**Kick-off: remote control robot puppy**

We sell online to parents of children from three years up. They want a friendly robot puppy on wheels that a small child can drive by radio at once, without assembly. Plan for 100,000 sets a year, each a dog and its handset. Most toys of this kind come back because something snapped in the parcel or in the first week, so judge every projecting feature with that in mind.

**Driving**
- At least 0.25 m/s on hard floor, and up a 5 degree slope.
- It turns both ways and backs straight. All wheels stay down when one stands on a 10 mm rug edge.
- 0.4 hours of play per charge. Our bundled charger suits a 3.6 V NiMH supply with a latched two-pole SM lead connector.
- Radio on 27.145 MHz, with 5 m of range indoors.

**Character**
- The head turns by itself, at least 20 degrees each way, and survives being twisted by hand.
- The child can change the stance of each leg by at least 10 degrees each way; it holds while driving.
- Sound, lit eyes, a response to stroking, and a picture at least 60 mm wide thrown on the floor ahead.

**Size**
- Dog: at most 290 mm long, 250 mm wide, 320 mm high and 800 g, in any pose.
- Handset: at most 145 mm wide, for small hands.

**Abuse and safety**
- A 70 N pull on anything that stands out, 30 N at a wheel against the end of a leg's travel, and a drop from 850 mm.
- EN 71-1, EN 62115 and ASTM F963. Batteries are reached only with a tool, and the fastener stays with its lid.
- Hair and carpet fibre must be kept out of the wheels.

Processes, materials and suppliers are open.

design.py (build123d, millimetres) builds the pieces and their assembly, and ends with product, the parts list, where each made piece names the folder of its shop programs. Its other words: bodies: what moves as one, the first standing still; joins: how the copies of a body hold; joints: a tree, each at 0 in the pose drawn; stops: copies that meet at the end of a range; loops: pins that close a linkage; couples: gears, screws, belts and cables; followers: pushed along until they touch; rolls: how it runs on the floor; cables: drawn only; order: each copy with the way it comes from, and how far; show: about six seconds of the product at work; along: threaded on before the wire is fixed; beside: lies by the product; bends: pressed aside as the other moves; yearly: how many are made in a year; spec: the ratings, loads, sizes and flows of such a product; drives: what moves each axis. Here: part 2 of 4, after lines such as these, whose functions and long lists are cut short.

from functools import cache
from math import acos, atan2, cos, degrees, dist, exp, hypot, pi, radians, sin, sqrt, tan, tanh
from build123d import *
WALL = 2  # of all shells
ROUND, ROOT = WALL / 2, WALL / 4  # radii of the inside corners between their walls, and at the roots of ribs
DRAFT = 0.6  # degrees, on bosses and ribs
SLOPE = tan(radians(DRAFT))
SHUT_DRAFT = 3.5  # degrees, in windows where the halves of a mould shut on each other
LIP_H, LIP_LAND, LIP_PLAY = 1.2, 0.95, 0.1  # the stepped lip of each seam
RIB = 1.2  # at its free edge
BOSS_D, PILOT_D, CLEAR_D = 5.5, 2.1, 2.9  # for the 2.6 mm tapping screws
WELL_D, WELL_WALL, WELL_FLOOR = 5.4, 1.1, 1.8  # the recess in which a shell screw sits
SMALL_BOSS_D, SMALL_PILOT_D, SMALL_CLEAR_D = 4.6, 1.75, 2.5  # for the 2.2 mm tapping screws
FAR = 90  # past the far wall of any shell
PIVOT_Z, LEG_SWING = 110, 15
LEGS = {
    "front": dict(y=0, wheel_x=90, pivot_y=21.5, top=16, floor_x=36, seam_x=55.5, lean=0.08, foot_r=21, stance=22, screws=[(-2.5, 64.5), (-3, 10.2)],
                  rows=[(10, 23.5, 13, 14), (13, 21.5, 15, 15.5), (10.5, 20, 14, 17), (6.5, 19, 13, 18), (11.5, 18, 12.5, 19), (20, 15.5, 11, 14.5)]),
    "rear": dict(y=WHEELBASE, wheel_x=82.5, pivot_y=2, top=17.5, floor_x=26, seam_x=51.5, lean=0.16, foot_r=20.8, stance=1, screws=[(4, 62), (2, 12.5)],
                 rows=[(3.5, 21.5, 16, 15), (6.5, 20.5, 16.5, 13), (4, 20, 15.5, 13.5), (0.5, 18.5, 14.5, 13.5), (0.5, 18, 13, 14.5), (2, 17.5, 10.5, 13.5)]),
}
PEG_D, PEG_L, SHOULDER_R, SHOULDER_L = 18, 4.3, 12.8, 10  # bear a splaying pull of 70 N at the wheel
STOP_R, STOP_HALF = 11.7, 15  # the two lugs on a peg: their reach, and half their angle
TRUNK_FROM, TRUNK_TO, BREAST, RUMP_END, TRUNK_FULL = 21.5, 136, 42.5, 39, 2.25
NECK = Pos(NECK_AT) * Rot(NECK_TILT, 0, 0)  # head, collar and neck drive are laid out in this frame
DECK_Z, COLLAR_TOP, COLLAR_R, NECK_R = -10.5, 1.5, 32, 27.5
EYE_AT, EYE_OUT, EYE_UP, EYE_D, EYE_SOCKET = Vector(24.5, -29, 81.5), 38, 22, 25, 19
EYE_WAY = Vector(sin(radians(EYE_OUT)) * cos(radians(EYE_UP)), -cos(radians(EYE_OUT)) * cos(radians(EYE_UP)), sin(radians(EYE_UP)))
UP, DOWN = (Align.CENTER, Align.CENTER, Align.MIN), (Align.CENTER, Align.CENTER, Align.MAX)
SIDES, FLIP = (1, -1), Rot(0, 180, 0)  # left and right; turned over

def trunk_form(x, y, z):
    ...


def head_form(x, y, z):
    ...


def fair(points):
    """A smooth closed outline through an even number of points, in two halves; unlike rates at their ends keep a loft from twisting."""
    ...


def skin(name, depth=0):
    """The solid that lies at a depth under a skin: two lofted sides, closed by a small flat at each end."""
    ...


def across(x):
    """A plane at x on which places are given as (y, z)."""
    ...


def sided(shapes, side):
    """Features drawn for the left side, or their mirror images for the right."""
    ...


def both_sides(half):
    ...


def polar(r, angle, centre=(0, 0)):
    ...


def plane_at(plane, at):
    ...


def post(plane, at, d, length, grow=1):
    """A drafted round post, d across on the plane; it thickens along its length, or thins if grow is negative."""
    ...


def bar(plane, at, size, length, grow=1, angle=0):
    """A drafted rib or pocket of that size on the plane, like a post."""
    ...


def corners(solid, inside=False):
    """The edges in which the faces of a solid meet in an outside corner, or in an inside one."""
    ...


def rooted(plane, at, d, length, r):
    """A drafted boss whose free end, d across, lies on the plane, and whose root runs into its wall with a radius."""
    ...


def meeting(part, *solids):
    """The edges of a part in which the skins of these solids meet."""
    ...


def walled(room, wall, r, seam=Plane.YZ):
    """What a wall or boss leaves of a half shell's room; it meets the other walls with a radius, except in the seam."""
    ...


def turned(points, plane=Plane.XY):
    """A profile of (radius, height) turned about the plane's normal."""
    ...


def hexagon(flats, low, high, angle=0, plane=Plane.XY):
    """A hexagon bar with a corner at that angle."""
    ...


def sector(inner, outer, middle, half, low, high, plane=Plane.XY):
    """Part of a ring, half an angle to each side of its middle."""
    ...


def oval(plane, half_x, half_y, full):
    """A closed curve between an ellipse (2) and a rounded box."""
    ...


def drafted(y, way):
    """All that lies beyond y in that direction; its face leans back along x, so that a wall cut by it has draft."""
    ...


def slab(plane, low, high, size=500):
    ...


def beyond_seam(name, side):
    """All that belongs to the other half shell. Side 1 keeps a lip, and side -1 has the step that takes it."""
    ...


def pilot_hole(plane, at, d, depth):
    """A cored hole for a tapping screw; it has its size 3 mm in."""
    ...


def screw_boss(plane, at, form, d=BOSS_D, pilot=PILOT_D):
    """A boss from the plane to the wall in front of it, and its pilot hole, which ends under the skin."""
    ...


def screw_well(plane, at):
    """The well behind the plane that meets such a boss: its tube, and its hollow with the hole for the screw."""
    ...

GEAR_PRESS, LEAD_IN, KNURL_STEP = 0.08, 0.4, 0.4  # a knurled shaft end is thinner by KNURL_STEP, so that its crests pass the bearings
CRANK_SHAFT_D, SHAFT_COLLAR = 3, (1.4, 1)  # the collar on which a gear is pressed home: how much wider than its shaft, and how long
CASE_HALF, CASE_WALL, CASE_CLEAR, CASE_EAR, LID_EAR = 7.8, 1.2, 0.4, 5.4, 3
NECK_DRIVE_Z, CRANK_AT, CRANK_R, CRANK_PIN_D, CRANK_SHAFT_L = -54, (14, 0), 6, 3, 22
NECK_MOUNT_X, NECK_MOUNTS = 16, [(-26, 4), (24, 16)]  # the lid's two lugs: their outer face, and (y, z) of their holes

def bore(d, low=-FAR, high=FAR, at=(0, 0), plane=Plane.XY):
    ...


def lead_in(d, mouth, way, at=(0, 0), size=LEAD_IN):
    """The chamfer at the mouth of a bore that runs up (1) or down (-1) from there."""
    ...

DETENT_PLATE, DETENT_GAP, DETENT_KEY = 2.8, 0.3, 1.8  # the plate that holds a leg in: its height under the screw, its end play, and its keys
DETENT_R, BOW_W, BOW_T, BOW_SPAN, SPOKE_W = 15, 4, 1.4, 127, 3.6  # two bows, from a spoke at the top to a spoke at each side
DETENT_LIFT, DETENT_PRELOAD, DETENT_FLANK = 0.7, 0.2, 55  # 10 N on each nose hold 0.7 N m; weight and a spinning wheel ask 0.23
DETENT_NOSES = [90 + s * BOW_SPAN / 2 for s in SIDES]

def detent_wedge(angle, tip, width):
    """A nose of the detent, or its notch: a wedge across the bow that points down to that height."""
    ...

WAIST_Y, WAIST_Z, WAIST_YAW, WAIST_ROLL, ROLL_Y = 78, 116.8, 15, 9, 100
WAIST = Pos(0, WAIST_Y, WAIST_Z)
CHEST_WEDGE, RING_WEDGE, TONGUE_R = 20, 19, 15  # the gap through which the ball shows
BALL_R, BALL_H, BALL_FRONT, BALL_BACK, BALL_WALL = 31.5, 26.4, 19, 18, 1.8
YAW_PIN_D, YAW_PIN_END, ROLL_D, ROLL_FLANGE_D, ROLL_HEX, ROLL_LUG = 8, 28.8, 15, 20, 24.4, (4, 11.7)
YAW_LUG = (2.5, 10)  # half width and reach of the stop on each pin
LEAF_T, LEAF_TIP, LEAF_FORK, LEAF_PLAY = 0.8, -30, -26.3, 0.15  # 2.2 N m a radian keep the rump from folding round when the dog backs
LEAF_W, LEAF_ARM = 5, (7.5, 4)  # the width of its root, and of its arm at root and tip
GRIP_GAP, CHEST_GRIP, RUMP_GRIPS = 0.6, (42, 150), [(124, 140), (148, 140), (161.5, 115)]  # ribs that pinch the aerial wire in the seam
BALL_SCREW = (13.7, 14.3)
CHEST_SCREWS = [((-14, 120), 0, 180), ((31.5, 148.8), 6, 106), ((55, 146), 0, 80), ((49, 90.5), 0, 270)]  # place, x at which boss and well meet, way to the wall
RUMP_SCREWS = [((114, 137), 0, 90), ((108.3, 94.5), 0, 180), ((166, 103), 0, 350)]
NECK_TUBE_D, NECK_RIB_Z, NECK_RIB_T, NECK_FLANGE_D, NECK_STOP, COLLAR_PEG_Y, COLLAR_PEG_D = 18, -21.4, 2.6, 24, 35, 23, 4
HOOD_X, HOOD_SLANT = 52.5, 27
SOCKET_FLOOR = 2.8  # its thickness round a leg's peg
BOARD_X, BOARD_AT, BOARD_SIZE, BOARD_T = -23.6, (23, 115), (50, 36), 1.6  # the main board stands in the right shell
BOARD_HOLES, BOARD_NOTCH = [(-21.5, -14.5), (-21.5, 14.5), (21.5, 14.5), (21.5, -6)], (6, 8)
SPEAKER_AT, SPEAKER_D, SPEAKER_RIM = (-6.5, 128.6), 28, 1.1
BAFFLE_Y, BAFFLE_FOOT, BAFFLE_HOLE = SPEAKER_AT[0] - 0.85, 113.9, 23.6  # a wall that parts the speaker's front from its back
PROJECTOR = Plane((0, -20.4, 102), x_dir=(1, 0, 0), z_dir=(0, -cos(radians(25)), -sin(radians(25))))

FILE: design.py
WINDOW_D, WINDOW_FLANGE, PROJECTOR_D, PROJECTOR_L, PROJECTOR_RIB = 10, (-4.7, -3.5), 8.6, 11.7, -14
SWITCH_AT, SWITCH_SIZE, SWITCH_TRAVEL, SWITCH_LEVER = (1.8, 13, 79), (11.6, 4, 5), 2.5, (3, 2.6, 11)
BAY = Plane.XY.offset(86.3).shift_origin((0, 137.5, 86.3))  # under the battery pack, which stands in the rump and so steadies the dog
PACK_SIZE, PACK_PLAY = (10.8, 32, 45), 0.3  # three AAA cells (IEC HR03) side by side in a sleeve
DOOR_Y, DOOR_W, DOOR_SCREW_Y, DOOR_SEAT, DOOR_TONGUE = (-25.75, 26.5), 20, 21.8, 4.8, 8
PLUG_Y, PLUG_Z, PLUG_SIZE, PLUG_IN, SOCKET_SIZE = -21.6, 3.5, (5.6, 4.4, 15), 7, (8, 7, 17)  # the pack's connector stands in front of it
CAPTIVE_L, CAPTIVE_THREAD, CAPTIVE_WAIST, CAPTIVE_LIP, CAPTIVE_ROOM = 8, 3, 1.8, (2.1, 1.2), 2.9  # a lid's screw: its thread cannot drop through the lip
CAPTIVE_SEAT, NUT_FLATS, NUT_H, NUT_LIFT = -CAPTIVE_LIP[1] - CAPTIVE_ROOM, 5, 2, 1.1  # from the face on which a lid closes: its screw's head, and its nut
TAG = Plane((0, -22.4, 112), x_dir=(1, 0, 0), z_dir=(0, -cos(radians(6.5)), sin(radians(6.5))))  # the back of the shield, at its tip
TAG_STUD_AT, TAG_STUD, TAG_HEAD, SOUND_SLOTS = 19.5, (3, 7), -4.1, [125.6, 138.5]  # behind the shield
TAIL = Plane((0, 166, 132.5), x_dir=(1, 0, 0), z_dir=(0, cos(radians(46)), sin(radians(46))))
TAIL_STEM, TAIL_NECK, TAIL_FLANGE = 7, 2.7, 3


def side_view(frame, y, z):
    """Where a point of a frame's middle plane lies in the dog's y and z."""
    p = (frame * Pos(0, y, z)).position
    return p.Y, p.Z


def socket_outline(end, x, more):
    """The hollow in which a leg's top swings."""
    leg, centre = LEGS[end], (LEGS[end]["y"] + LEGS[end]["pivot_y"], PIVOT_Z)
    r, ahead, behind = leg["top"] + 1.4 + more, 270 - leg["stance"] - LEG_SWING - 3, 270 - leg["stance"] + LEG_SWING + 6
    a, b = polar(r, ahead - 90, centre), polar(r, behind + 90, centre)
    top, c, d = polar(r, 90, centre), polar(45, behind, b), polar(45, ahead, a)
    return Wire([Edge.make_three_point_arc(*((x, *p) for p in (a, top, b))), *(Edge.make_line((x, *p), (x, *q)) for p, q in ((b, c), (c, d), (d, a)))])


def socket(end, wall=0):
    x = LEGS[end]["floor_x"] - wall
    recess = Solid.make_loft([socket_outline(end, x, wall), socket_outline(end, x + 25, wall + 0.45)], ruled=True)
    return recess.fillet(ROUND + wall, recess.faces().sort_by(Axis.X)[0].edges())


def socket_floor(end):
    return plane_at(across(LEGS[end]["floor_x"]), (LEGS[end]["y"] + LEGS[end]["pivot_y"], PIVOT_Z))


def socket_hollows(end):
    """Socket, bearing bore and the two windows whose ends stop the leg."""
    floor = socket_floor(end)
    windows = [sector(PEG_D / 2 - 1, STOP_R + 0.3, a, STOP_HALF + LEG_SWING + 0.2, DETENT_GAP - PEG_L, 1, floor) for a in (0, 180)]
    return [socket(end), post(floor.offset(1), (0, 0), PEG_D + 0.3, DETENT_GAP - PEG_L - 1, grow=-1), *windows]


def socket_inside(end):
    """The socket's wall, the peg's bush and the notched track of the detent."""
    ring_ = socket_floor(end).offset(-PEG_L).location * FLIP
    top, root, inner, outer = -DETENT_GAP, -PEG_L + 1, DETENT_R - 1.5, DETENT_R + 1.5
    notches = [detent_wedge(a + k * LEG_SWING, top - DETENT_LIFT + DETENT_PRELOAD, BOW_W) for a in DETENT_NOSES for k in (-1, 0, 1)]
    track = turned([(inner, top), (outer, top), (outer + 0.05, root), (inner - 0.05, root)]).cut(*notches)
    floor = post(Plane(ring_).offset(SOCKET_FLOOR - PEG_L), (0, 0), 2 * DETENT_R, -2)
    return [socket(end, WALL), floor, track.moved(ring_), post(Plane(ring_).offset(top), (0, 0), 2 * STOP_R, root - top)]


def trunk_screws(screws, side):
    """Bosses and pilot holes of the left shell, or wells and recesses of the right one; each is tied to the wall beside it."""
    pairs = [screw_boss(across(x), at, trunk_form) if side > 0 else screw_well(across(x), at) for at, x, _ in screws]
    ties = [bar(across(max(x * side, LIP_H + 0.3) * side), polar(5 if x == 0 else 3.2, way, at), (6 if x == 0 else 2.6, RIB), side * 40, angle=way)
            for at, x, way in screws]
    return [solid for solid, _ in pairs] + ties, [hole for _, hole in pairs]


def deck(wall=0):
    """All that lies above the flat on which the collar sits."""
    return slab(Plane(NECK * Pos(0, 0, DECK_Z - wall) * Rot(0, DRAFT + 0.1, 0)), 0, FAR)


def behind_chest():
    corners = [(0, 0), polar(FAR, -CHEST_WEDGE), (FAR, 2 * FAR), (-FAR, 2 * FAR), polar(FAR, 180 + CHEST_WEDGE)]
    return (Solid.extrude(Face(Wire.make_polygon([(*p, -FAR) for p in corners])), (0, 0, 2 * FAR)) - bore(2 * TONGUE_R)).moved(WAIST)


def door_outline(play):
    """The door's prism; its ends slant a little, for draft."""
    (front, back), w = DOOR_Y, DOOR_W / 2 - play
    spots = [(0, front + play), (w, front + play + 0.3), (w, back - 9 - play), (w - 6, back - play - 0.15), (0, back - play)]
    return Solid.extrude(Face(Wire.make_polygon([(x, y, -12) for x, y in both_sides(spots)])), (0, 0, 12 + DOOR_SEAT - 0.6))


def ribbed(room, rib, *others):
    """What ribs along x leave of a left shell's room; their ends, corners and roots are rounded."""
    web = rib.fuse(*others).solid() if others else rib
    for r, inside in ((0.8, True), (ROOT, False)):
        upright = [edge for edge in corners(web, inside) if abs((edge % 0.5).X) > 0.9]
        web = web.fillet(r, upright) if upright else web
    return walled(room, web, ROOT)


@cache
def chest_room():
    """The room in the left chest shell, with what both shells carry inside."""
    seam, neck = across(0), Plane(NECK * Plane.YZ.location)
    (_, sy, sz), (_, sw, sh) = SWITCH_AT, SWITCH_SIZE
    walls = [bar(neck, (0, NECK_RIB_Z - NECK_RIB_T / 2), (NECK_FLANGE_D + 5, NECK_RIB_T - 0.2), 45, grow=0.9)]  # the neck's lower bearing
    walls += [bar(seam, (sy + 0.5, sz + 1.5), (sw + 3.8, sh + 4.6), 30)]  # the switch's channel
    walls += [bar(across(LEAF_T / 2 + LEAF_PLAY), (WAIST_Y + LEAF_FORK, WAIST_Z + BALL_SCREW[1] + 3), (RIB, 10), 40)]  # one side of the leaf's fork
    walls += [bar(Plane(PROJECTOR.location * Plane.YZ.location), (0, PROJECTOR_RIB - RIB / 2), (PROJECTOR_D + 6, RIB), 40)]
    walls += [bar(seam, (WAIST_Y + y, WAIST_Z + s * (BALL_H + 4.4)), (long, 8), 25) for s, y, long in ((1, 0.7, 12.6), (-1, -2.5, 19))]  # pads for the waist's pivot
    hanger = walls[0].fuse(*(bar(neck.offset(6.5), (s * (NECK_FLANGE_D / 2 + 1.45), (NECK_RIB_Z + DECK_Z - WALL) / 2), (1.9, DECK_Z - NECK_RIB_Z), 35)
                             for s in SIDES)).solid()  # two webs hang the bearing from the deck
    ribs = [hanger.fillet(ROUND, corners(hanger, inside=True).filter_by(lambda edge: edge.length > 30).sort_by_distance(neck.origin)[:2])]
    ribs += [bar(across(8.6), (SPEAKER_AT[0] + SPEAKER_RIM / 2, SPEAKER_AT[1] + s * 9), (4.2, RIB), 40) for s in (1, -1)]
    ribs += [bar(seam, (BAFFLE_Y, BAFFLE_FOOT + 20), (RIB, 40), 40), bar(seam, (BAFFLE_Y - 10, BAFFLE_FOOT), (20, RIB), 40)]
    ribs += [bar(seam, (WAIST_Y - 8.5, WAIST_Z + BALL_H + 1.45), (7, 2.1), 25), wire_grip(CHEST_GRIP)]  # a shelf for the waist's upper stop, and the aerial's grip
    shoulder, *bush = socket_inside("front")
    room = (skin("trunk", WALL) - slab(Plane.YZ, -FAR, 0)).solid()
    for wall in (deck(WALL), shoulder):
        room = walled(room, wall, ROUND)
    for wall in walls:
        room = ribbed(room, wall)
    return room.cut(*ribs, *bush)


def trunk_room(room, side):
    """The room in a half shell, carried over the seam so that the lip stands flush with the wall."""
    return sided([*room.solids(), skin("trunk", WALL) & slab(Plane.YZ, -2 * LIP_H, 0)], side)


def wire_grip(at):
    return bar(across(GRIP_GAP / 2), at, (RIB, 16), 35)


def yaw_lug(play, low, high, angle=0):
    """Points forward from the waist's axis."""
    half = YAW_LUG[0] + play
    return Solid.make_box(2 * half, YAW_LUG[1] + 1, high - low, Plane((-half, -YAW_LUG[1] - 1, low))).rotate(Axis.Z, angle)


def seam_pocket(plane, at, size, left, right, draft=DRAFT):
    """A drafted pocket that reaches so far into the left and the right shell."""
    return [bar(plane, at, size, depth, grow=-draft / DRAFT) for depth in (left, -right)]


def chest_openings():
    """Holes and pockets that lie in the chest's seam, drawn whole."""
    neck, r = Plane(NECK), NECK_TUBE_D / 2 + 0.15
    (sx, sy, sz), (sl, sw, sh), (lx, ly, _) = SWITCH_AT, SWITCH_SIZE, SWITCH_LEVER
    holes = [bore(2 * r, NECK_RIB_Z - 3, 0, plane=neck)] + [sector(1, r + 2.6, a, NECK_STOP + 8.5, NECK_RIB_Z - 3, NECK_RIB_Z + 1, neck) for a in (90, 270)]
    holes += [bore(COLLAR_PEG_D + 0.2, DECK_Z - 3, 0, (0, s * COLLAR_PEG_Y), neck) for s in (1, -1)]
    holes += [(lug & bore(2 * YAW_LUG[1] + 0.3)).moved(WAIST) for lug in (yaw_lug(0.05, -YAW_PIN_END - 0.3, YAW_PIN_END + 0.3, k * WAIST_YAW) for k in (-1, 0, 1))]
    holes += [turned([(0, 3), (WINDOW_D / 2 + 0.1, 3), (WINDOW_D / 2 + 0.1, WINDOW_FLANGE[1]), (WINDOW_D / 2 + 1.5, WINDOW_FLANGE[1] - 0.05), (WINDOW_D / 2 + 1.5, -6),
                      (PROJECTOR_D / 2 + 0.05, -6), (PROJECTOR_D / 2 + 0.05, -17), (0, -17)], PROJECTOR)]
    holes += [bore(SPEAKER_D + 0.2, -SPEAKER_AT[0] - SPEAKER_RIM - 0.1, -SPEAKER_AT[0] + 0.05, (0, SPEAKER_AT[1]), Plane.XZ),
              bore(BAFFLE_HOLE, -SPEAKER_AT[0] - 0.5, -BAFFLE_Y + RIB, (0, SPEAKER_AT[1]), Plane.XZ),
              bore(YAW_PIN_D + 0.25, -YAW_PIN_END - 0.3, YAW_PIN_END + 0.3, plane=Plane(WAIST))]
    holes += seam_pocket(across(0), (sy, sz + sh / 2), (sw + 0.3, sh + 0.3), sl / 2 + sx + 0.1, sl / 2 - sx + 0.1)
    holes += seam_pocket(across(0), (sy, sz + sh + 0.3), (2.2, 8), 20, 20)
    holes += seam_pocket(across(0), (sy, sz - 3), (ly + 0.9, 8), sx + (lx + SWITCH_TRAVEL) / 2 + 0.3, (lx + SWITCH_TRAVEL) / 2 + 0.3 - sx, SHUT_DRAFT)
    holes += seam_pocket(Plane(PROJECTOR.location * Plane.YZ.location), (-PROJECTOR_D / 2, PROJECTOR_RIB - 1), (2.8, 4), 0.9, 0.9)
    holes += seam_pocket(Plane(TAG.location * Plane.YZ.location), (TAG_STUD_AT, -2), (TAG_STUD[1] + 0.2, 8), TAG_STUD[0] / 2 + 0.1, TAG_STUD[0] / 2 + 0.1)
    return holes + [slot for z in SOUND_SLOTS for slot in seam_pocket(across(0), (-17, z), (13, 2.8), 11, 11, SHUT_DRAFT)]


def chest_hollows(side):
    """What is sunk into a chest shell from outside."""
    return sided([deck(), *socket_hollows("front")], side) + [behind_chest()]


def neck_mount_places():
    return [side_view(NECK, y, NECK_DRIVE_Z + z) for y, z in NECK_MOUNTS]


def board_places():
    return [(BOARD_AT[0] + u, BOARD_AT[1] + v) for u, v in BOARD_HOLES]


def chest(side):
    floor = socket_floor("front")
    hood = Solid.revolve(Face(Wire([*Wire.make_polygon([(19.3, 0, 18), (10, 0, 18), (10, 0, -12), (24.5, 0, -12)], close=False).edges(),
                                    Edge.make_three_point_arc((24.5, 0, -12), (21.3, 0, 3), (19.3, 0, 18))])), 360, Axis.Z)
    hood = hood.moved(floor.location) - slab(Plane((HOOD_X, 22, PIVOT_Z + 18), z_dir=(cos(radians(HOOD_SLANT)), -0.12, -sin(radians(HOOD_SLANT)))), 0, FAR)
    solids, holes = trunk_screws(CHEST_SCREWS, side)
    if side < 0:  # a web joins the well behind the neck to deck and bearing
        solids += [bar(Plane(NECK * Plane.YZ.location), (NECK_FLANGE_D / 2 + 3.4, (NECK_RIB_Z + DECK_Z - WALL) / 2), (4.2, DECK_Z - NECK_RIB_Z - 0.4), -40)]
    flank = lambda x, y, z: max(trunk_form(x, y, z), x - LEGS["front"]["floor_x"])
    mounts = [screw_boss(across(NECK_MOUNT_X), at, flank) for at in neck_mount_places()] if side > 0 else [screw_boss(across(-BOARD_X), at, flank, SMALL_BOSS_D,
        SMALL_PILOT_D) for at in board_places()]
    with BuildPart() as shell:
        add([skin("trunk"), *sided([hood], side)])
        add(chest_hollows(side), mode=Mode.SUBTRACT)
        fillet(meeting(shell.part, *sided([hood], side), skin("trunk")), ROUND)
        with BuildPart(mode=Mode.SUBTRACT):
            add(trunk_room(chest_room(), side))
            add(sided([boss for boss, _ in mounts], side), mode=Mode.SUBTRACT)
            add(beyond_seam("trunk", side))
            add(solids, mode=Mode.SUBTRACT)
        add(chest_openings(), mode=Mode.SUBTRACT)
        add(sided([pilot for _, pilot in mounts], side) + holes, mode=Mode.SUBTRACT)
    return shell.part


def make_chest_left():
    return chest(1)


def make_chest_right():
    return chest(-1)


def before_rump(wall=0):
    return drafted(ROLL_Y + 0.25 + wall, -1)


def tail_seat():
    """The flat that the tail stands on, its square hole, and room for its flange."""
    stem = bar(TAIL.offset(1), (0, 0), (TAIL_STEM, TAIL_STEM), -6, grow=0, angle=45)
    return [turned([(0, 0), (6, 0), (12, 0.25), (12, 5), (0, 5)], TAIL), stem, turned([(0, -TAIL_NECK), (6.8, -TAIL_NECK - 0.1), (6.8, -8), (0, -8)], TAIL)]


@cache
def rump_room():
    """The room in the left rump shell, with the battery's bay; the ribs keep clear of the hip's detent ring."""
    bay, (thick, wide, high) = Plane(BAY.location * Plane.YZ.location), PACK_SIZE
    end, roof, slot = wide / 2 + PACK_PLAY + RIB / 2, high + PACK_PLAY + RIB / 2, SOCKET_SIZE[1] + RIB
    socket_top = PLUG_Z + PLUG_SIZE[2] - PLUG_IN + SOCKET_SIZE[2]
    stop_x = ROLL_LUG[0] + (ROLL_LUG[1] - 0.3) * sin(radians(WAIST_ROLL))
    walls = [bar(bay, (0, roof), (2 * end + RIB, RIB), 40), bar(bay, (-end, (DOOR_SEAT + roof) / 2), (RIB, roof - DOOR_SEAT), 40), bar(bay, (end, roof - 4), (RIB, 8), 40)]
    walls += [bar(bay, (DOOR_Y[0] - 0.75, 8), (RIB, 28), 40), bar(bay.offset(SOCKET_SIZE[0] / 2 + 0.2), (PLUG_Y, 18), (slot + 1, RIB), 30),
              bar(bay.offset(2.2), (PLUG_Y + 1, socket_top + 0.2 + RIB / 2), (slot - 1, RIB), 35)]  # the connector's slot, and its stop
    stops = [bar(across(stop_x), (ROLL_Y + 3.4, WAIST_Z + s * (ROLL_LUG[1] - 0.6)), (3.8, 3), 35) for s in SIDES]  # for the waist's roll
    lower, upper = (bar(bay.offset(thick / 2 + PACK_PLAY), (0, z), (24, RIB), 30) for z in (6.2, high - 2.3))  # keep the pack in the middle
    block = bar(bay, (DOOR_SCREW_Y, DOOR_SEAT + 2.2), (2 * (DOOR_SCREW_Y - wide / 2 - PACK_PLAY), 4.4), 30, grow=0.9)  # for the door's nut
    *grips, rear_grip = map(wire_grip, RUMP_GRIPS)
    hip, *bush = socket_inside("rear")
    with BuildPart() as bare:
        add(skin("trunk", WALL))
        add(before_rump(WALL), mode=Mode.SUBTRACT)
        fillet(bare.faces().sort_by(Axis.Y)[0].edges(), ROUND)
        add([hip, slab(Plane.YZ, -FAR, 0)], mode=Mode.SUBTRACT)
    room = ribbed(bare.solid(), *walls)
    for rib in (*stops, lower, *grips):
        room = ribbed(room, rib)
    return room.cut(upper, block, rear_grip, *bush, turned([(0, -TAIL_NECK), (6, -TAIL_NECK), (15, -TAIL_NECK - 0.3), (15, 2), (0, 2)], TAIL))


def rump_openings():
    screw = plane_at(BAY.offset(DOOR_SEAT), (0, DOOR_SCREW_Y))
    holes = [bore(ROLL_D + 0.3, -ROLL_Y - 4, -ROLL_Y + 2, (0, WAIST_Z), Plane.XZ), tail_seat()[1], door_outline(0).moved(BAY.location)]
    holes += seam_pocket(Plane(BAY.location * Plane.YZ.location), (DOOR_Y[0] - 1.2, -0.55), (3.6, 2.4), DOOR_TONGUE / 2 + 0.3, DOOR_TONGUE / 2 + 0.3)
    return holes + [hexagon(NUT_FLATS + 0.15, NUT_LIFT, NUT_LIFT + NUT_H + 0.15, plane=screw), bore(CLEAR_D, -1, 5, plane=screw)]


def rump_hollows(side):
    return sided([before_rump(), *socket_hollows("rear")], side) + [tail_seat()[0]]


def rump(side):
    solids, holes = trunk_screws(RUMP_SCREWS, side)
    with BuildPart() as shell:
        add(skin("trunk"))
        add(rump_hollows(side), mode=Mode.SUBTRACT)
        with BuildPart(mode=Mode.SUBTRACT):
            add([*trunk_room(rump_room(), side), beyond_seam("trunk", side)])
            add(solids, mode=Mode.SUBTRACT)
        add(rump_openings() + holes, mode=Mode.SUBTRACT)
    return shell.part


def make_rump_left():
    return rump(1)


def make_rump_right():
    return rump(-1)


def spheroid(depth):
    """The waist ball under its skin, with its flat back."""
    with BuildPart() as ball:
        with BuildSketch(Plane.XZ):
            Ellipse(BALL_R - depth, BALL_H - depth)
            Rectangle(FAR, FAR, align=(Align.MIN, Align.CENTER), mode=Mode.INTERSECT)
        revolve(axis=Axis.Z)
    return ball.part.rotate(Axis.Z, 180) - drafted(BALL_BACK - depth, 1)


def ball_throat():
    """The way through the ball's neck."""
    back = ROLL_Y - WAIST_Y
    return turned([(0, BALL_BACK - 3), (ROLL_HEX / 2 - 2, BALL_BACK - 3), (ROLL_HEX / 2 - 2, back - 2.2), (ROLL_D / 2 - 2, back - 1.6), (ROLL_D / 2 - 2, back + 6),
                   (0, back + 6)], Plane.ZX)


def ball_mouth():
    """Its edge leans, because the halves of the mould shut in it."""
    return slab(Plane((0.8 * BALL_R, -BALL_FRONT, 0), z_dir=(tan(radians(SHUT_DRAFT)), -1, 0)), 0, 2 * FAR)


def ball_well():
    return screw_well(Plane((LEAF_T / 2, 0, 0), x_dir=(0, 1, 0), z_dir=(-1, 0, 0)), BALL_SCREW)


def make_waist_ball_half():
    """Two alike, one turned over, make the ball; its pins yaw in the chest, and the rump rolls on its neck."""
    back, flange = ROLL_Y - WAIST_Y, ROLL_Y - WAIST_Y + WALL + 0.65
    boss, pilot = screw_boss(across(LEAF_T / 2), BALL_SCREW, lambda x, y, z: (hypot(x / BALL_R, y / BALL_R, z / BALL_H) - 1) * BALL_H)
    with BuildPart() as ball:
        add(spheroid(0))
        add([turned([(0, s * (BALL_H - 2)), (6, s * (BALL_H - 2)), (6, s * (BALL_H + 0.15)), (YAW_PIN_D / 2, s * (BALL_H + 0.25)),
                     (YAW_PIN_D / 2, s * (YAW_PIN_END - 0.3)), (YAW_PIN_D / 2 - 0.3, s * YAW_PIN_END), (0, s * YAW_PIN_END)]) for s in (1, -1)])
        add([yaw_lug(0, *sorted((s * (BALL_H - 2), s * YAW_PIN_END))) & bore(2 * YAW_LUG[1]) for s in (1, -1)])
        add([hexagon(ROLL_HEX, BALL_BACK - 1, back + 1, plane=Plane.ZX) - drafted(back, 1), bore(ROLL_D, back - 1, flange + 1, plane=Plane.ZX)])
        with BuildPart():  # the flange, with the lugs that stop the roll
            add(bore(ROLL_FLANGE_D, flange - 1, flange + 3, plane=Plane.ZX))
            with Locations((0, flange + 1, 0)):
                Box(2 * ROLL_LUG[0], 4, 2 * ROLL_LUG[1])
            add([drafted(flange, -1), drafted(flange + 2.4, 1)], mode=Mode.SUBTRACT)
        with BuildPart(mode=Mode.SUBTRACT):
            add([spheroid(BALL_WALL), ball_throat()])
            add([boss, ball_well()[0]], mode=Mode.SUBTRACT)
        add([slab(Plane.YZ, -FAR, 0), ball_mouth(), pilot, ball_well()[1]], mode=Mode.SUBTRACT)
    return ball.part


def leaf_outline():
    """An upright root under both screws of the ball, and a tapered arm that points forward from the upper one."""
    (y, z), half, (root, tip) = BALL_SCREW, LEAF_W / 2, LEAF_ARM
    back, front, top = y + half - 0.2, y - half - 0.5, z + half
    return [(back, -top), (back, top), (LEAF_TIP, top), (LEAF_TIP, top - tip), (front, top - root), (front, -top)]


def make_waist_leaf():
    with BuildPart() as leaf:
        with BuildSketch() as outline:
            Polygon(*leaf_outline(), align=None)
            fillet(outline.vertices(), 1)
            with Locations(*((BALL_SCREW[0], s * BALL_SCREW[1]) for s in (1, -1))):
                Circle(CLEAR_D / 2, mode=Mode.SUBTRACT)
        extrude(amount=LEAF_T)
    return leaf.part


def ring_body(depth):
    """The waist ring under its skin, about the ball's middle; it narrows toward the rump."""
    rows = [(-2, 0.1, 33.3, 32.3), (ROLL_Y - WAIST_Y, -1.6, 32.4, 30.3)]  # y, middle z, half width, half height
    return Solid.make_loft([oval(Plane.XZ.offset(-y).shift_origin((0, y, z)), w - depth, h - depth, TRUNK_FULL) for y, z, w, h in rows], ruled=True)


def before_ring():
    corners = [(0, 0), polar(FAR, RING_WEDGE), (FAR, -FAR), (-FAR, -FAR), polar(FAR, 180 - RING_WEDGE)]
    return Solid.extrude(Face(Wire.make_polygon([(*p, -FAR) for p in corners])), (0, 0, 2 * FAR)) + bore(2 * TONGUE_R + 0.8)


def make_waist_ring():
    floor = ROLL_Y - WAIST_Y - 1.8
    room = (ring_body(WALL) - slab(Plane.ZX, floor, FAR)).solid()
    with BuildPart() as band:
        add(ring_body(0))
        chamfer(band.faces().sort_by(Axis.Y)[-1].edges(), 0.7)
        add([room.fillet(ROUND, room.faces().sort_by(Axis.Y)[-1].edges()), before_ring(), hexagon(ROLL_HEX + 0.2, 0, FAR, plane=Plane.ZX)], mode=Mode.SUBTRACT)
        add([rooted(Plane.ZX.offset(BALL_BACK + 0.05), (s * 17, 0), 3, floor - BALL_BACK - 0.05, ROUND / 2) for s in (1, -1)])  # bear on the ball's back
    return band.part


def tail_core():
    return Solid.make_cone(2.2, 1.3, 15, Plane.XY.offset(-TAIL_NECK - TAIL_FLANGE))


def make_tail():
    rows = [(0, 0, 8, 0), (0.1, 2, 6.4, 3), (0.6, 6, 5.3, 8), (2, 12, 4.8, 17), (4.6, 18, 4, 27), (7.6, 23, 3.2, 33), (9.2, 25.4, 2.6, 35), (10.1, 26.7, 1.6, 35),
            (10.4, 27.1, 0.7, 35)]  # forward, out, radius, bend
    with BuildPart() as tail:
        add(Solid.make_loft([oval(Plane(Pos(0, -y, z) * Rot(bend, 0, 90)), r, r, 2) for y, z, r, bend in rows]) - slab(Plane.XY, -1, 0))
        add([bar(Plane.XY.offset(1), (0, 0), (TAIL_STEM, TAIL_STEM), -TAIL_NECK - 2, grow=0, angle=45), bore(12.4, -TAIL_NECK - TAIL_FLANGE, -TAIL_NECK)])
        add([tail_core(), post(across(-4.2), (-0.2, 3.6), 2.4, -4)], mode=Mode.SUBTRACT)
    return tail.part


def belly(depth):
    """The trunk's skin as the door's own frame sees it."""
    return skin("trunk", depth).moved(BAY.location.inverse())


def captive_well(at, face):
    """In a lid that closes on that height: the well of its screw, the lip that the thread is run through once, and room for the thread when it is undone."""
    seat, lip = face + CAPTIVE_SEAT, face - CAPTIVE_ROOM
    return [post(Plane.XY.offset(seat), at, WELL_D, -8) + bore(CAPTIVE_LIP[0], seat, lip, at), bore(CLEAR_D, lip, face, at)]


def door_well():
    return captive_well((0, DOOR_SCREW_Y), DOOR_SEAT)


def make_cell_door():
    with BuildPart() as door:
        add(belly(0))
        with BuildPart(mode=Mode.SUBTRACT):
            add(belly(WALL))
            add(post(Plane.XY.offset(DOOR_SEAT), (0, DOOR_SCREW_Y), 7.8, -12), mode=Mode.SUBTRACT)
            add([bar(Plane.XY, (s * 3, 1), (RIB, PACK_SIZE[1] - 8), -8) for s in SIDES], mode=Mode.SUBTRACT)  # the pack stands on two ribs
            add([bar(Plane.XY.offset(PLUG_Z), (s * 2.7, PLUG_Y), (RIB, 3.2), -8) for s in SIDES], mode=Mode.SUBTRACT)  # and its plug on two posts
        add(door_outline(0.25) + bore(9, DOOR_SEAT - 1, DOOR_SEAT + 1, (0, DOOR_SCREW_Y)), mode=Mode.INTERSECT)
        add([bar(Plane.XY, (0, DOOR_Y[0] + 1.3), (DOOR_TONGUE, 2), -2.6, grow=0), bar(Plane.XY, (0, DOOR_Y[0] - 0.7), (DOOR_TONGUE, 2.2), -1.5, grow=0)])  # tongue
        add(door_well(), mode=Mode.SUBTRACT)
    return door.part


def make_tag():
    shield = [(0, 0), (7, 4.5), (12.5, 12), (15.3, 20), (16, 26), (13, 27.3), (11.5, 30.8), (6, 32.2), (0, 33)]
    star = [(0, 2.5), (3.4, 14), (10.5, 22), (3.4, 24.8), (0, 31)]
    with BuildPart() as tag:
        with BuildSketch() as outline:
            with BuildLine():
                Spline(*shield[:5])
                Polyline(*shield[4:])
                mirror(about=Plane.YZ)
            make_face()
        extrude(amount=2.4)
        with BuildSketch(Plane.XY.offset(2.4)):  # the field lies lower than the rim
            add(scale(outline.sketch, (0.88, 0.9, 1), about=(0, 18, 0), mode=Mode.PRIVATE))
        extrude(amount=-0.7, mode=Mode.SUBTRACT)
        with BuildSketch(Plane.XY.offset(1.7)) as emblem:
            Polygon(*both_sides(star), align=None)
            fillet(emblem.vertices(), 1.2)
        extrude(amount=0.6)
        with BuildSketch(Plane.YZ):  # the hanger lies on the collar
            Polygon((32, 0), (43.5, 0), (43.3, 1.7), (32, 2), align=None)
        extrude(amount=3.8, both=True)
        for ends in (((2, 2.05), (33.2, 2.05)), ((33.2, 1.75), (44, 1.45))):  # a fine line down shield and hanger
            add(Solid.make_loft([Wire.make_polygon([(0, y, z), (0.5, y, z + 0.5), (-0.5, y, z + 0.5)]) for y, z in ends], ruled=True), mode=Mode.SUBTRACT)
        with Locations((0, TAG_STUD_AT, 0)):  # a stud with a head, caught in the chest's seam
            Box(*TAG_STUD, -TAG_HEAD, align=DOWN)
            with Locations((0, 0, TAG_HEAD)):
                Box(TAG_STUD[0] + 4, TAG_STUD[1], 2.2, align=DOWN)
    return tag.part


def make_collar():
    top_r, hole = NECK_R + 1, NECK_FLANGE_D / 2 + 0.4
    with BuildPart() as collar:
        with BuildSketch(Plane.XZ) as section:
            with BuildLine():
                ThreePointArc((COLLAR_R, DECK_Z), (COLLAR_R - 1.2, DECK_Z + 6), (top_r, COLLAR_TOP))
                Polyline((top_r, COLLAR_TOP), (hole, COLLAR_TOP), (hole, COLLAR_TOP - 1.7), (top_r - 1.2, COLLAR_TOP - 1.7), (COLLAR_R - 2.9, DECK_Z + 6),
                         (COLLAR_R - 1.8, DECK_Z), (COLLAR_R, DECK_Z))
            make_face()
            fillet(section.vertices().sort_by_distance((top_r - 1.2, COLLAR_TOP - 1.7))[0], ROUND)
        revolve(axis=Axis.Z)
        add([post(Plane.XY.offset(DECK_Z - 2.2), (0, s * COLLAR_PEG_Y), COLLAR_PEG_D, COLLAR_TOP - DECK_Z + 1.2) for s in (1, -1)])
    return collar.part


# ======== Projector
LENS_TOP, LENS_RIM, LENS_BACK, STOP_D = 1.74, (3.2, 0.3), -1.8, 2.2  # the window's dome is the lens, f 8.7, stopped down to f/4
FILM_SEAT, FILM_D, FILM_T = -8.25, 3.9, 0.2


def make_chest_window():
    r, (low, high) = WINDOW_D / 2, WINDOW_FLANGE
    with BuildPart() as window:
        with BuildSketch(Plane.XZ):
            with BuildLine():
                Polyline((r - 0.1, 0.4), (r, high), (r + 1.25, high), (r + 1.3, low), (2.9, low), (2.8, LENS_BACK), (0, LENS_BACK), (0, LENS_TOP))
                TangentArc((0, LENS_TOP), LENS_RIM, tangent=(1, 0))
                ThreePointArc(LENS_RIM, (4.1, 0.9), (r - 0.1, 0.4))
            make_face()
        revolve(axis=Axis.Z)
    return window.part


def projector_bore():
    back = WINDOW_FLANGE[0] - PROJECTOR_L
    return turned([(0, back), (FILM_D / 2 + 0.12, back), (FILM_D / 2 + 0.05, FILM_SEAT), (1.5, FILM_SEAT), (STOP_D / 2, LENS_BACK - 0.05), (0, LENS_BACK - 0.05)])


def make_projector_tube():
    """Its nose centres in the window, and is the lens's stop."""
    r, front, back, nose = PROJECTOR_D / 2, WINDOW_FLANGE[0], WINDOW_FLANGE[0] - PROJECTOR_L, LENS_BACK - 0.05
    with BuildPart() as tube:
        add(turned([(0, nose), (2.4, nose), (2.72, nose - 0.4), (2.8, front), (r - 0.1, front), (r, PROJECTOR_RIB + 1.3), (r + 1.3, PROJECTOR_RIB + 1.3),
                    (r + 1.3, PROJECTOR_RIB + 0.05), (r, PROJECTOR_RIB + 0.05), (r - 0.1, back), (0, back)]))
        add(bar(Plane.XY.offset(PROJECTOR_RIB + 0.1), (0, -r - 0.3), (1.6, 1.6), -2.4, grow=0))  # a key keeps the image upright
        add(projector_bore(), mode=Mode.SUBTRACT)
    return tube.part


def make_film_slide():
    """It is turned until its image stands upright, before the lamp is glued in behind it."""
    with BuildPart() as film:
        Cylinder(FILM_D / 2, FILM_T, align=DOWN)
    return film.part

# ======== Neck: tube, clutch, lever and crank, in the neck's frame
HEAD_FLOOR, NECK_HEX, NECK_BORE, SPIGOT_D = 2, 18, 13.6, 6.4
CLUTCH_KEYS, CLUTCH_PLAY = (9.8, 1.8), 0.2  # span and width of the two keys on which the clutch plate slides
TUBE_END = NECK_RIB_Z - NECK_RIB_T - 2.4  # when an ear is pulled, the head bears on the collar and this flange on the rib
CLUTCH_SPRING = dict(wire=0.8, outer=12, active_coils=3, free_length=12.4, fitted_length=5.9)  # 6 N, so the clutch slips at 60 mN m
CLUTCH_T, CLUTCH_R, CLUTCH_TOOTH, LEVER_T = 2, 8, 0.8, 3
CLUTCH_TIP, CLUTCH_FLANK = 0.4, 25  # the flat of a tooth, and the slope of its flanks to the plate's face
CLUTCH_Z = TUBE_END - CLUTCH_SPRING["fitted_length"] - CLUTCH_T
LEVER_Z = CLUTCH_Z - LEVER_T
SPIGOT_END = LEVER_Z
CRANK_Z = NECK_DRIVE_Z + CASE_HALF + CASE_WALL + 0.15


def neck_bore():
    return post(Plane.XY.offset(TUBE_END + 1.8), (0, 0), NECK_BORE - 0.6, 40)


def spigot_pilot():
    return pilot_hole(Plane.XY.offset(SPIGOT_END), (0, 0), PILOT_D, TUBE_END - SPIGOT_END - 1)


def make_neck_tube():
    r, flange, top, under = NECK_TUBE_D / 2, NECK_FLANGE_D / 2, HEAD_FLOOR + WALL + 0.15, NECK_RIB_Z - NECK_RIB_T - 0.25
    with BuildPart() as tube:
        add(bore(NECK_TUBE_D, TUBE_END, top))
        for low, high in ((top, top + 1.6), (HEAD_FLOOR - 1.6, HEAD_FLOOR), (NECK_RIB_Z + 0.05, NECK_RIB_Z + 1.65),
                          (TUBE_END, under)):  # flanges, thinner toward their rims
            add(turned([(0, low), (r + 0.6, low), (flange, low + 0.15), (flange, high - 0.15), (r + 0.6, high), (0, high)]))
        add([hexagon(NECK_HEX + 0.1, HEAD_FLOOR, top), bore(SPIGOT_D, SPIGOT_END, TUBE_END)])
        with Locations((0, 0, TUBE_END)):
            Box(*CLUTCH_KEYS, TUBE_END - CLUTCH_Z - CLUTCH_PLAY, align=DOWN)
        with BuildPart():  # two cheeks beside the spring stiffen the lowest flange where it bears
            add([bar(Plane.XZ, (s * 9.2, TUBE_END - 0.3), (5.4, 2.6), way * 9, grow=-1) for s in SIDES for way in SIDES])
            add(bore(NECK_FLANGE_D - 0.6), mode=Mode.INTERSECT)
        with Locations((0, -r, under - 0.3), (0, r, under - 0.3)):  # meet the chest's stops at 35 degrees
            Box(3, 4.6, NECK_RIB_Z - under + 0.6, align=UP)
        add([neck_bore(), spigot_pilot(), wire_window()], mode=Mode.SUBTRACT)
    return tube.part


def wire_window():
    """Passes the head lead's plug, 8 x 3.2."""
    return rounded_post((0, DECK_Z - 5.9), (9, 5), 1, 3, 15, Plane.XZ, -SLOPE)


def clutch_teeth(grow):
    """Four wedges under the clutch plate, or with some play the lever's notches."""
    tip = CLUTCH_TIP / 2
    root = tip + (CLUTCH_TOOTH + 0.1) / tan(radians(CLUTCH_FLANK))
    wedge = Face(Wire.make_polygon([(4.9 - grow, y, z) for y, z in ((-root, 0.1), (root, 0.1), (tip, -CLUTCH_TOOTH), (-tip, -CLUTCH_TOOTH))]))
    return [Solid.extrude(wedge, (2.7 + 2 * grow, 0, 0)).rotate(Axis.Z, 45 + 90 * k) for k in range(4)]


def make_clutch_plate():
    with BuildPart() as plate:
        Cylinder(CLUTCH_R, CLUTCH_T, align=UP)
        add(clutch_teeth(0))
        with BuildSketch():
            Circle((SPIGOT_D + CLUTCH_PLAY) / 2)
            Rectangle(*(size + CLUTCH_PLAY for size in CLUTCH_KEYS))
        extrude(amount=CLUTCH_T, mode=Mode.SUBTRACT)
    return plate.part


def make_clutch_spring():
    with BuildPart() as spring:
        Cylinder(CLUTCH_SPRING["outer"] / 2, CLUTCH_SPRING["fitted_length"], align=UP)
        Cylinder(CLUTCH_SPRING["outer"] / 2 - CLUTCH_SPRING["wire"], FAR, mode=Mode.SUBTRACT)
    return spring.part


def make_neck_lever():
    with BuildPart() as lever:
        with BuildSketch():
            Circle(CLUTCH_R + 1)
            with Locations(CRANK_AT):
                RectangleRounded(2 * CRANK_R + 6, CRANK_PIN_D + 5, 1)
            with Locations((CRANK_AT[0] + CRANK_R, 0)):  # a fork, so that it slides over the crank's pin
                SlotCenterToCenter(4 * CRANK_R + 0.6, CRANK_PIN_D + 0.2, mode=Mode.SUBTRACT)
            Circle(SPIGOT_D / 2 + 0.1, mode=Mode.SUBTRACT)
        extrude(amount=-LEVER_T)
        add(clutch_teeth(0.2), mode=Mode.SUBTRACT)
    return lever.part


def make_crank():
    high, arm, d = CLUTCH_Z - 0.3 - CRANK_Z, (2, 4.4), CRANK_SHAFT_D - KNURL_STEP - GEAR_PRESS
    with BuildPart() as crank:
        with BuildSketch(Plane.XY.offset(arm[0])):
            Circle(3.4)
            with Locations((CRANK_R / 2, 0)):
                SlotCenterToCenter(CRANK_R, 5)
        extrude(amount=arm[1] - arm[0])
        add([bore(6.2, 0, arm[0]), post(Plane.XY.offset(high), (CRANK_R, 0), CRANK_PIN_D - 0.05, arm[1] - high)])
        add([bore(d), lead_in(d, 0, 1, size=0.2)], mode=Mode.SUBTRACT)  # pressed down to the shaft's step
    return crank.part


# ======== Head, in the neck's frame
HEAD_SCREWS = [(s * x, z) for x, z in ((25, 96.5), (38, 41)) for s in SIDES]
WELL_LAND = (10.5, 1)  # how far behind the seam the mouth of an upper screw well begins, and how far it is widened outward
EYE_SEAT_Z, EYE_FLANGE_D, EYE_BULGE, EYE_EDGE, IRIS_D, PUPIL_D, LAMP_SEAT = -2.8, 28, 3, -0.6, 18, 11, -6.3
LAMP_SOCKET_R = 3.4  # its end has room for the gate beside the lamp's flange
EYE_BALL = (EYE_D**2 / 4 + (EYE_BULGE - EYE_EDGE) ** 2) / 2 / (EYE_BULGE - EYE_EDGE)
GAZE = Pos(0, 0, EYE_BULGE - EYE_BALL) * Rot(0, 5, 0) * Pos(0, 0, EYE_BALL - EYE_BULGE)  # the iris looks down toward the nose
NOSE = Plane((0, -57.4, 72.6), x_dir=(1, 0, 0), z_dir=(0, -cos(radians(55)), sin(radians(55))))
NOSE_PEG = 4.4  # square
JAW = Plane(Pos(0, -9, 30.3) * Rot(14, 0, 0))  # the plane of the lower lip
JAW_ROWS = [(0, 24.5, 47), (-2, 24.2, 46.5), (-5, 23.4, 44), (-9, 21.4, 39), (-13, 18, 32), (-16.5, 13, 23), (-19, 6, 11)]  # depth, half width, length
JAW_SCREWS, JAW_EAR_Y, TONGUE_PEGS = [(29, 26.3), (-29, 26.3)], -11, [(0, -30), (0, -18)]
CROWN_OUTLINE = [(0, -13), (7, -13.3), (14.5, -14.8), (18, -2), (18.5, 12), (15, 26), (8, 32), (0, 33.5)]
CROWN_T, CROWN_PEGS = 1.2, [(8, 0), (-8, 0)]
EAR = Plane((44.6, 23, 60), x_dir=(-0.19, 0.82, -0.54), z_dir=(0.955, 0.28, 0.09))  # the inner face of the left ear, at its foot
EAR_OUTLINE = [(0, -10.5), (13.5, -10.5), (20.5, 1), (19.2, 16), (15.2, 32), (9, 44), (2.2, 52.4), (0, 53)]
EAR_WINDOW = [(0, 8), (8, 8), (12.5, 13), (11.2, 24), (6.5, 34.5), (1.5, 40.5), (0, 41)]
EAR_T, EAR_PEG, EAR_FLOOR, EAR_TAPER = 5, 3.2, 1.7, 19  # the foot's taper lets a slide along x form its socket
EAR_FOOT, EAR_SCREWS = [(0, -9.2), (4.5, -9.2), (10.5, 1), (9, 7), (0, 7)], [(4.2, 2.3), (-4.2, 2.3), (0, -5.2)]  # bear 70 N across the ear
EAR_POCKET = [(0, -2.6), (4.2, -2.6), (4.2, -0.6), (1.5, -0.6), (1.5, 4.2), (0, 4.2)]  # keeps the foot from sinking
FOIL = Plane((0, 16, 101.6), x_dir=(1, 0, 0), z_dir=(0, sin(radians(21)), cos(radians(21))))  # a flat under the crown
FOIL_D, FOIL_T = 16, 0.3
CHEEK_SPOT = Plane((40, 0, 25.5), x_dir=(0, 1, 0), z_dir=(cos(radians(33)), 0, -sin(radians(33))))


def eye_plane(side):
    """Its x axis points the way in which the iris is set off."""
    normal, gaze = Vector(side * EYE_WAY.X, EYE_WAY.Y, EYE_WAY.Z), Vector(-0.55 * side, -0.4, -0.8)
    return Plane((side * EYE_AT.X, EYE_AT.Y, EYE_AT.Z), x_dir=gaze - normal * gaze.dot(normal), z_dir=normal)


def ear_plane(side):
    """Ears are alike; the right one is the left one turned round."""
    flip = lambda v: Vector(side * v.X, v.Y, v.Z)
    return Plane(flip(EAR.origin), x_dir=flip(EAR.x_dir) * side, z_dir=flip(EAR.z_dir))


def head_neck(depth, side):
    """The stub under the head; its floor rises from the seam, for draft."""
    return bore(2 * (NECK_R - depth), -5, 34).rotate(Axis.Z, 90 * side) - slab(Plane((0, 0, HEAD_FLOOR + depth), z_dir=(0, -side * SLOPE, -1)), 0, FAR)


def neck_socket():
    return hexagon(NECK_HEX + 0.2, 0, HEAD_FLOOR + 4)


def head_openings():
    """Holes in the seam of face and skull."""
    return [neck_socket()] + [bore(4.1, 100, 115, at) for at in CROWN_PEGS]


def head_shell(side, room, solids):
    spot = Solid.make_sphere(15, CHEEK_SPOT.offset(-13.3)) & bore(15, -3, 3, plane=CHEEK_SPOT)
    stub = head_neck(WALL, side).solid()
    with BuildPart() as shell:
        add([skin("head"), head_neck(0, side), spot, spot.mirror(Plane.YZ)])
        fillet(meeting(shell.part, head_neck(0, side), skin("head")), ROUND)
        with BuildPart(mode=Mode.SUBTRACT):
            add([room, stub.fillet(ROUND, stub.faces().sort_by(Axis.Z)[0].edges())])
            add(solids, mode=Mode.SUBTRACT)
            add(beyond_seam("head", side))
        add(head_openings(), mode=Mode.SUBTRACT)
    return shell.part


def eye_flare(side, r, low, h=25):
    """Widens from a circle round the eye, most of all toward the muzzle, so that the mould can draw straight forward."""
    eye = eye_plane(side)
    plane = Plane(eye.offset(low).origin, x_dir=eye.z_dir * eye.z_dir.Y - Vector(0, 1, 0), z_dir=eye.z_dir)
    return Solid.make_loft([oval(plane, r, r, 2), oval(plane_at(plane.offset(h), (0.47 * h, 0)), r + 0.55 * h, r + 0.15 * h, 2)], ruled=True)


def eye_hole(side):
    r = EYE_D / 2 + 0.1
    return turned([(0, EYE_SEAT_Z), (r, EYE_SEAT_Z), (r + 0.05, -0.7), (r + 0.8, 0), (r + 0.8, 0.5), (0, 0.5)], eye_plane(side))


def nose_hole():
    return turned([(0, 0), (8, 0), (14, 1.2), (15, 20), (0, 20)], NOSE) + bar(NOSE, (0, 0), (NOSE_PEG + 0.1, NOSE_PEG + 0.1), -3.5, grow=0)


def bowl(rows, full=2.6):
    return Solid.make_loft([oval(JAW.offset(z), w, length, full) for z, w, length in rows])


def mouth():
    """The face's window for the jaw."""
    return bowl([(z + 0.15 * (1 if k == 0 else -1), w + 0.15, length + 0.15) for k, (z, w, length) in enumerate(JAW_ROWS)]) - slab(Plane.XZ, -FAR, -JAW_EAR_Y + 3)


def make_face_shell():
    seam, r = Plane.XZ, EYE_FLANGE_D / 2 + 0.3
    bosses = [screw_boss(seam, at, head_form) for at in HEAD_SCREWS]
    bosses += [screw_boss(seam.offset(-JAW_EAR_Y), at, head_form, SMALL_BOSS_D, SMALL_PILOT_D) for at in JAW_SCREWS]
    pads = [eye_flare(s, r + 0.8, EYE_SEAT_Z) for s in SIDES]
    pads += [bar(seam, polar(2.6, 90 - 36 * s, at), (3, 4.4), 25, angle=90 - 36 * s) for s, at in zip(SIDES, HEAD_SCREWS)]
    seats = [turned([(0, EYE_SEAT_Z), (r - 0.1, EYE_SEAT_Z), (r + 1.5, EYE_SEAT_Z - 1.5), (0, EYE_SEAT_Z - 1.5)], eye_plane(s)) for s in (1, -1)]
    with BuildPart() as face:
        add(head_shell(1, skin("head", WALL), [boss for boss, _ in bosses] + pads + [turned([(0, -2.4), (6, -2.4), (14, -0.8), (14, 3), (0, 3)], NOSE)]))
        add([pilot for _, pilot in bosses] + [eye_hole(1), eye_hole(-1), nose_hole(), mouth()], mode=Mode.SUBTRACT)
        add(seats + [eye_flare(s, EYE_D / 2 + 1, 0) for s in SIDES], mode=Mode.SUBTRACT)
    return face.part


def ear_foot(play, high):
    """Widens from its sole up to a height."""
    outline = Wire.make_polygon([(x, y, 0) for x, y in EAR_FOOT[1:-1] + [(-x, y) for x, y in EAR_FOOT[-2:0:-1]]])
    levels = [outline.offset_2d(play + z * tan(radians(EAR_TAPER)), Kind.INTERSECTION).moved(Pos(0, 0, z)) for z in (-EAR_PEG, high)]
    return Solid.make_loft(levels, ruled=True)


def ear_socket(side):
    r, floor = SMALL_CLEAR_D / 2, Plane.XY.offset(-EAR_PEG - EAR_FLOOR)
    holes = [Solid.make_cone(r, r + EAR_FLOOR * tan(radians(EAR_TAPER)), EAR_FLOOR, plane_at(floor, at)) for at in EAR_SCREWS]
    return ear_foot(0.05, 25).fuse(*holes).moved(ear_plane(side).location)


def skull_wells():
    """The mouths of the upper two are cut back, so that the skin over them ends in a land and not in a feather edge."""
    wells = [screw_well(Plane.XZ, at) for at in HEAD_SCREWS]
    lands = [post(Plane.XZ.offset(-WELL_LAND[0]), polar(WELL_LAND[1], 90 - 35 * s, at), WELL_D, -20) for s, at in zip(SIDES, HEAD_SCREWS)]
    return [(tube, recess + land) for (tube, recess), land in zip(wells, lands)] + wells[2:]


def make_skull():
    flats = [bore(44, -EAR_PEG - EAR_FLOOR, 5, plane=ear_plane(s)) for s in (1, -1)] + [bore(34, 0, 10, plane=FOIL)]
    room = (skin("head", WALL) - slab(Plane.XZ, 0, FAR)).solid()
    for tube, _ in skull_wells():
        room = walled(room, tube, ROOT, Plane.ZX)
    with BuildPart() as skull:
        add(head_shell(-1, room, flats))
        add([recess for _, recess in skull_wells()] + [ear_socket(1), ear_socket(-1)], mode=Mode.SUBTRACT)
    return skull.part


def make_crown():
    with BuildPart() as crown:
        with BuildSketch(Plane.XY.offset(85)):
            with BuildLine():
                Spline(*both_sides(CROWN_OUTLINE)[-2:], *CROWN_OUTLINE[:3])
                Spline(*both_sides(CROWN_OUTLINE)[2:-1])
            make_face()
        extrude(amount=30)
        add(skin("head", -CROWN_T), mode=Mode.INTERSECT)
        add(skin("head", -0.1).cut(*(bore(3.9, 105, 115, at) for at in CROWN_PEGS)), mode=Mode.SUBTRACT)
        add(slab(Plane.XZ, -0.3, 0.3) - skin("head", 0.3 - CROWN_T), mode=Mode.SUBTRACT)  # the head's seam runs on across it
    return crown.part


def make_touch_foil():
    with BuildPart() as foil:
        Cylinder(FOIL_D / 2, FOIL_T, align=DOWN)
    return foil.part


def ear_outline(half, z, shrink, corners):
    """One of the ear's outlines: straight between its corners, and curved from the last of them to the tip."""
    wide, (low, high) = max(x for x, _ in half), (half[0][1], half[-1][1])
    right = [Vector(x * (1 - shrink / wide), low + shrink + (y - low) * (1 - 2.3 * shrink / (high - low)), z) for x, y in half]
    left = [Vector(-p.X, p.Y, z) for p in right]
    straight = left[corners:0:-1] + right[1 : corners + 1]
    return Wire([*(Edge.make_line(a, b) for a, b in zip(straight, straight[1:])), Edge.make_spline(right[corners:] + left[-2 : corners - 1 : -1])])


def make_ear():
    frame = [(0, 0.9), (1.3, 0), (EAR_T - 1.7, 0.1), (EAR_T, 1.7)]  # height, and how far the edge draws in
    with BuildPart() as ear:
        add(Solid.make_loft([ear_outline(EAR_OUTLINE, z, shrink, 2) for z, shrink in frame], ruled=True))
        add(Solid.make_loft([ear_outline(EAR_OUTLINE, z, shrink, 2) for z, shrink in ((EAR_T - 1.3, 6), (EAR_T + 0.1, 4.4))], ruled=True),
            mode=Mode.SUBTRACT)  # the hollow of the ear
        add(Solid.make_loft([ear_outline(EAR_WINDOW, z, shrink, 2) for z, shrink in ((0, 0.1), (EAR_T, 0))], ruled=True), mode=Mode.SUBTRACT)
        add(ear_foot(0, 0.2))
        add([bore(SMALL_PILOT_D, -EAR_PEG, 2.2, at) for at in EAR_SCREWS], mode=Mode.SUBTRACT)
        with BuildSketch(Plane.XY.offset(-EAR_PEG)):
            Polygon(*both_sides(EAR_POCKET), align=None)
        extrude(amount=EAR_PEG + 1, taper=1, mode=Mode.SUBTRACT)
    return ear.part


def on_dome(r):
    return r, EYE_BULGE - EYE_BALL + sqrt(EYE_BALL**2 - r**2)


def eye_part(inner, outer, underside):
    """A ring of the eye's dome between two radii, closed below by the given profile."""
    with BuildPart() as piece:
        with BuildSketch(Plane.XZ):
            with BuildLine():
                ThreePointArc(on_dome(inner), on_dome((inner + outer) / 2), on_dome(outer))
                Polyline(on_dome(outer), *underside, on_dome(inner))
            make_face()
        revolve(axis=Axis.Z)
    return piece.part


def iris_seat():
    """A cone that narrows toward the front, so that the lens cannot come out."""
    r, z = on_dome(IRIS_D / 2)
    return turned([(0, z + 3), (r - 0.33, z + 3), (r + 0.55, z - 5), (0, z - 5)]).moved(GAZE)


def make_eye():
    r, flange, low = EYE_D / 2, EYE_FLANGE_D / 2, EYE_SEAT_Z - 1.2
    with BuildPart() as eye:
        add(eye_part(3, r, [(r, EYE_SEAT_Z), (flange, EYE_SEAT_Z), (flange, low), (r - 1.3, low), (r - 1.4, -1.4), (3, -1.4)]))
        add(iris_seat() - slab(Plane.XY, -FAR, -1.5), mode=Mode.SUBTRACT)
    return eye.part


def make_eye_lens():
    """The window of the eye's lamp. A polished cone over the lamp's socket throws the light outward, and a groove in the back turns it forward through the iris."""
    iris, pupil, back, front = IRIS_D / 2 - 0.03, PUPIL_D / 2 + 0.03, -0.9, 0.9  # socket
    groove = [(8.15, back), (7.95, 0.45), (6, back)]
    socket_ = [(LAMP_SOCKET_R + 0.1, back), (LAMP_SOCKET_R, LAMP_SEAT), (1.55, LAMP_SEAT), (1.5, back - 0.8), (0, back - 0.8)]
    return eye_part(pupil, iris, [(iris + 0.12, -0.1), (iris + 0.12, back), *groove, *socket_, (0, back), (front - back, front), (pupil, front)])


def make_glare_cap():
    """Sits over the lamp, so that the eye glows as a ring and does not dazzle. It is glued at its rim only; the air under it keeps the light in the lens."""
    return eye_part(0, PUPIL_D / 2, [(PUPIL_D / 2, 0.9), (4.6, 0.9), (4.5, 1.2), (1.1, 1.2), (1, 0.9), (0, 0.9)])  # the pad in the middle takes the gate


def make_nose():
    half = [(0, -6), (3, -5), (5.6, -2.2), (6.9, 1.2), (5.9, 3.7), (3, 4.7), (0, 4.9)]
    level = lambda z, size: fair([Vector(x * size, y * size, z) for x, y in both_sides(half)])
    with BuildPart() as nose:
        add(Solid.make_loft([level(z, size) for z, size in ((0, 1), (1.2, 0.97), (2.4, 0.85), (3.4, 0.62), (4, 0.35), (4.2, 0.12))]))
        Box(NOSE_PEG, NOSE_PEG, 3, align=DOWN)
        add(bore(2, -3, 2), mode=Mode.SUBTRACT)
    return nose.part


def jaw_room():
    return bowl([(0.5, 21.3, 43.9), (-2, 21.1, 43.6), (-5, 20.3, 41), (-9, 18.4, 35.5), (-12.5, 15, 28.5), (-15.3, 10.5, 20), (-17, 5, 10)])


def jaw_screw_holes():
    return [bore(SMALL_CLEAR_D, -FAR, -JAW_EAR_Y, at, Plane.XZ) for at in JAW_SCREWS]


def tongue_posts(d, low, high):
    return [post(Plane.XY.offset(low), at, d, high - low) for at in TONGUE_PEGS]


def make_jaw():
    (x, z), _ = JAW_SCREWS
    with BuildPart() as jaw:
        add([bowl(JAW_ROWS)] + [bar(Plane.XY.offset(z - 3), (s * (x - 1.5), JAW_EAR_Y + 1), (9.3, 1.94), 8) for s in (1, -1)])
        add([slab(JAW, 0, FAR), slab(Plane((0, JAW_EAR_Y + 1.9, z), z_dir=(0, 1, -SLOPE * 1.5)), 0, FAR)], mode=Mode.SUBTRACT)
        add(jaw_room().cut(*(post(Plane.XY.offset(16), at, 5.4, -12) for at in TONGUE_PEGS)), mode=Mode.SUBTRACT)
        add(jaw_screw_holes() + tongue_posts(3.05, 12.5, 18), mode=Mode.SUBTRACT)
    return jaw.part


def make_tongue():
    back = lambda y: slab(Plane((0, y, 25), z_dir=(0, 1, -0.2)), 0, FAR)
    with BuildPart() as tongue:
        add(bowl([(-0.6, 20.8, 43.3), (-2, 20.5, 42.9), (-4, 18.8, 40), (-6, 14.5, 34), (-7.2, 7, 22)]))
        add(back(-14), mode=Mode.SUBTRACT)
        add([post(Plane.XY.offset(16), at, 4.2, 6.2 - 0.23 * (-18 - at[1])) for at in TONGUE_PEGS] + tongue_posts(2.95, 13, 16))
        add(bowl([(0, 19.2, 41.7), (-1.3, 18.7, 40.9), (-3, 16.8, 38), (-4.6, 13, 32), (-5.5, 6.5, 21)]) - back(-15.6), mode=Mode.SUBTRACT)
    return tongue.part


# ======== Handset, about the middle of its seam; y runs along the whip
HANDSET = Pos(102.5, -97.8, 16) * Rot(0, 0, -42.5)
HANDSET_H, HANDSET_ROUND = {1: 17, -1: 16}, {1: 1, -1: 0.65}  # of the top and the bottom shell; the bottom is fuller
HANDSET_SEAM = [(0, 29), (14, 29), (26, 29.5), (37, 27.5), (46.5, 19.5), (54.5, 4.5), (60.5, -13), (63, -28), (60, -39), (50, -43.5), (38.5, -39.5), (29, -32), (21, -30),
                (11, -30), (0, -30)]
HANDSET_FLAT = [(0, 23), (13, 23), (23, 22.5), (32, 19.5), (39.5, 14), (44.5, 4), (44.5, -8), (42, -17), (39.5, -24), (36.5, -28), (32.5, -29), (27, -29), (20, -29),
                (11, -29), (0, -29)]
HANDSET_SCREWS = [(s * x, y) for x, y in ((49, -29), (33, 21)) for s in (1, -1)]
ROCKER_X, ROCKER_D, ROCKER_TOP, ROCKER_Z, ROCKER_TILT, TRUNNION_D = 24.3, 30, 21.5, 12.4, 4.9, 2.4
ROCKERS = [((-ROCKER_X, 0), 0), ((ROCKER_X, 0), 90)]  # place, and the direction of the axis
KEY_SIZE, KEY_TOP, KEYS = (12.5, 6.8), 20, [(k * ROCKER_X, -22.5) for k in (-1, 0, 1)]
FASCIA_Z, FASCIA_T, CEILING, PILOT_LAMP, FASCIA_PEGS = 15.6, 1.2, 13.8, (0, 5), [(-10, 17), (10, 17), (0, -10)]
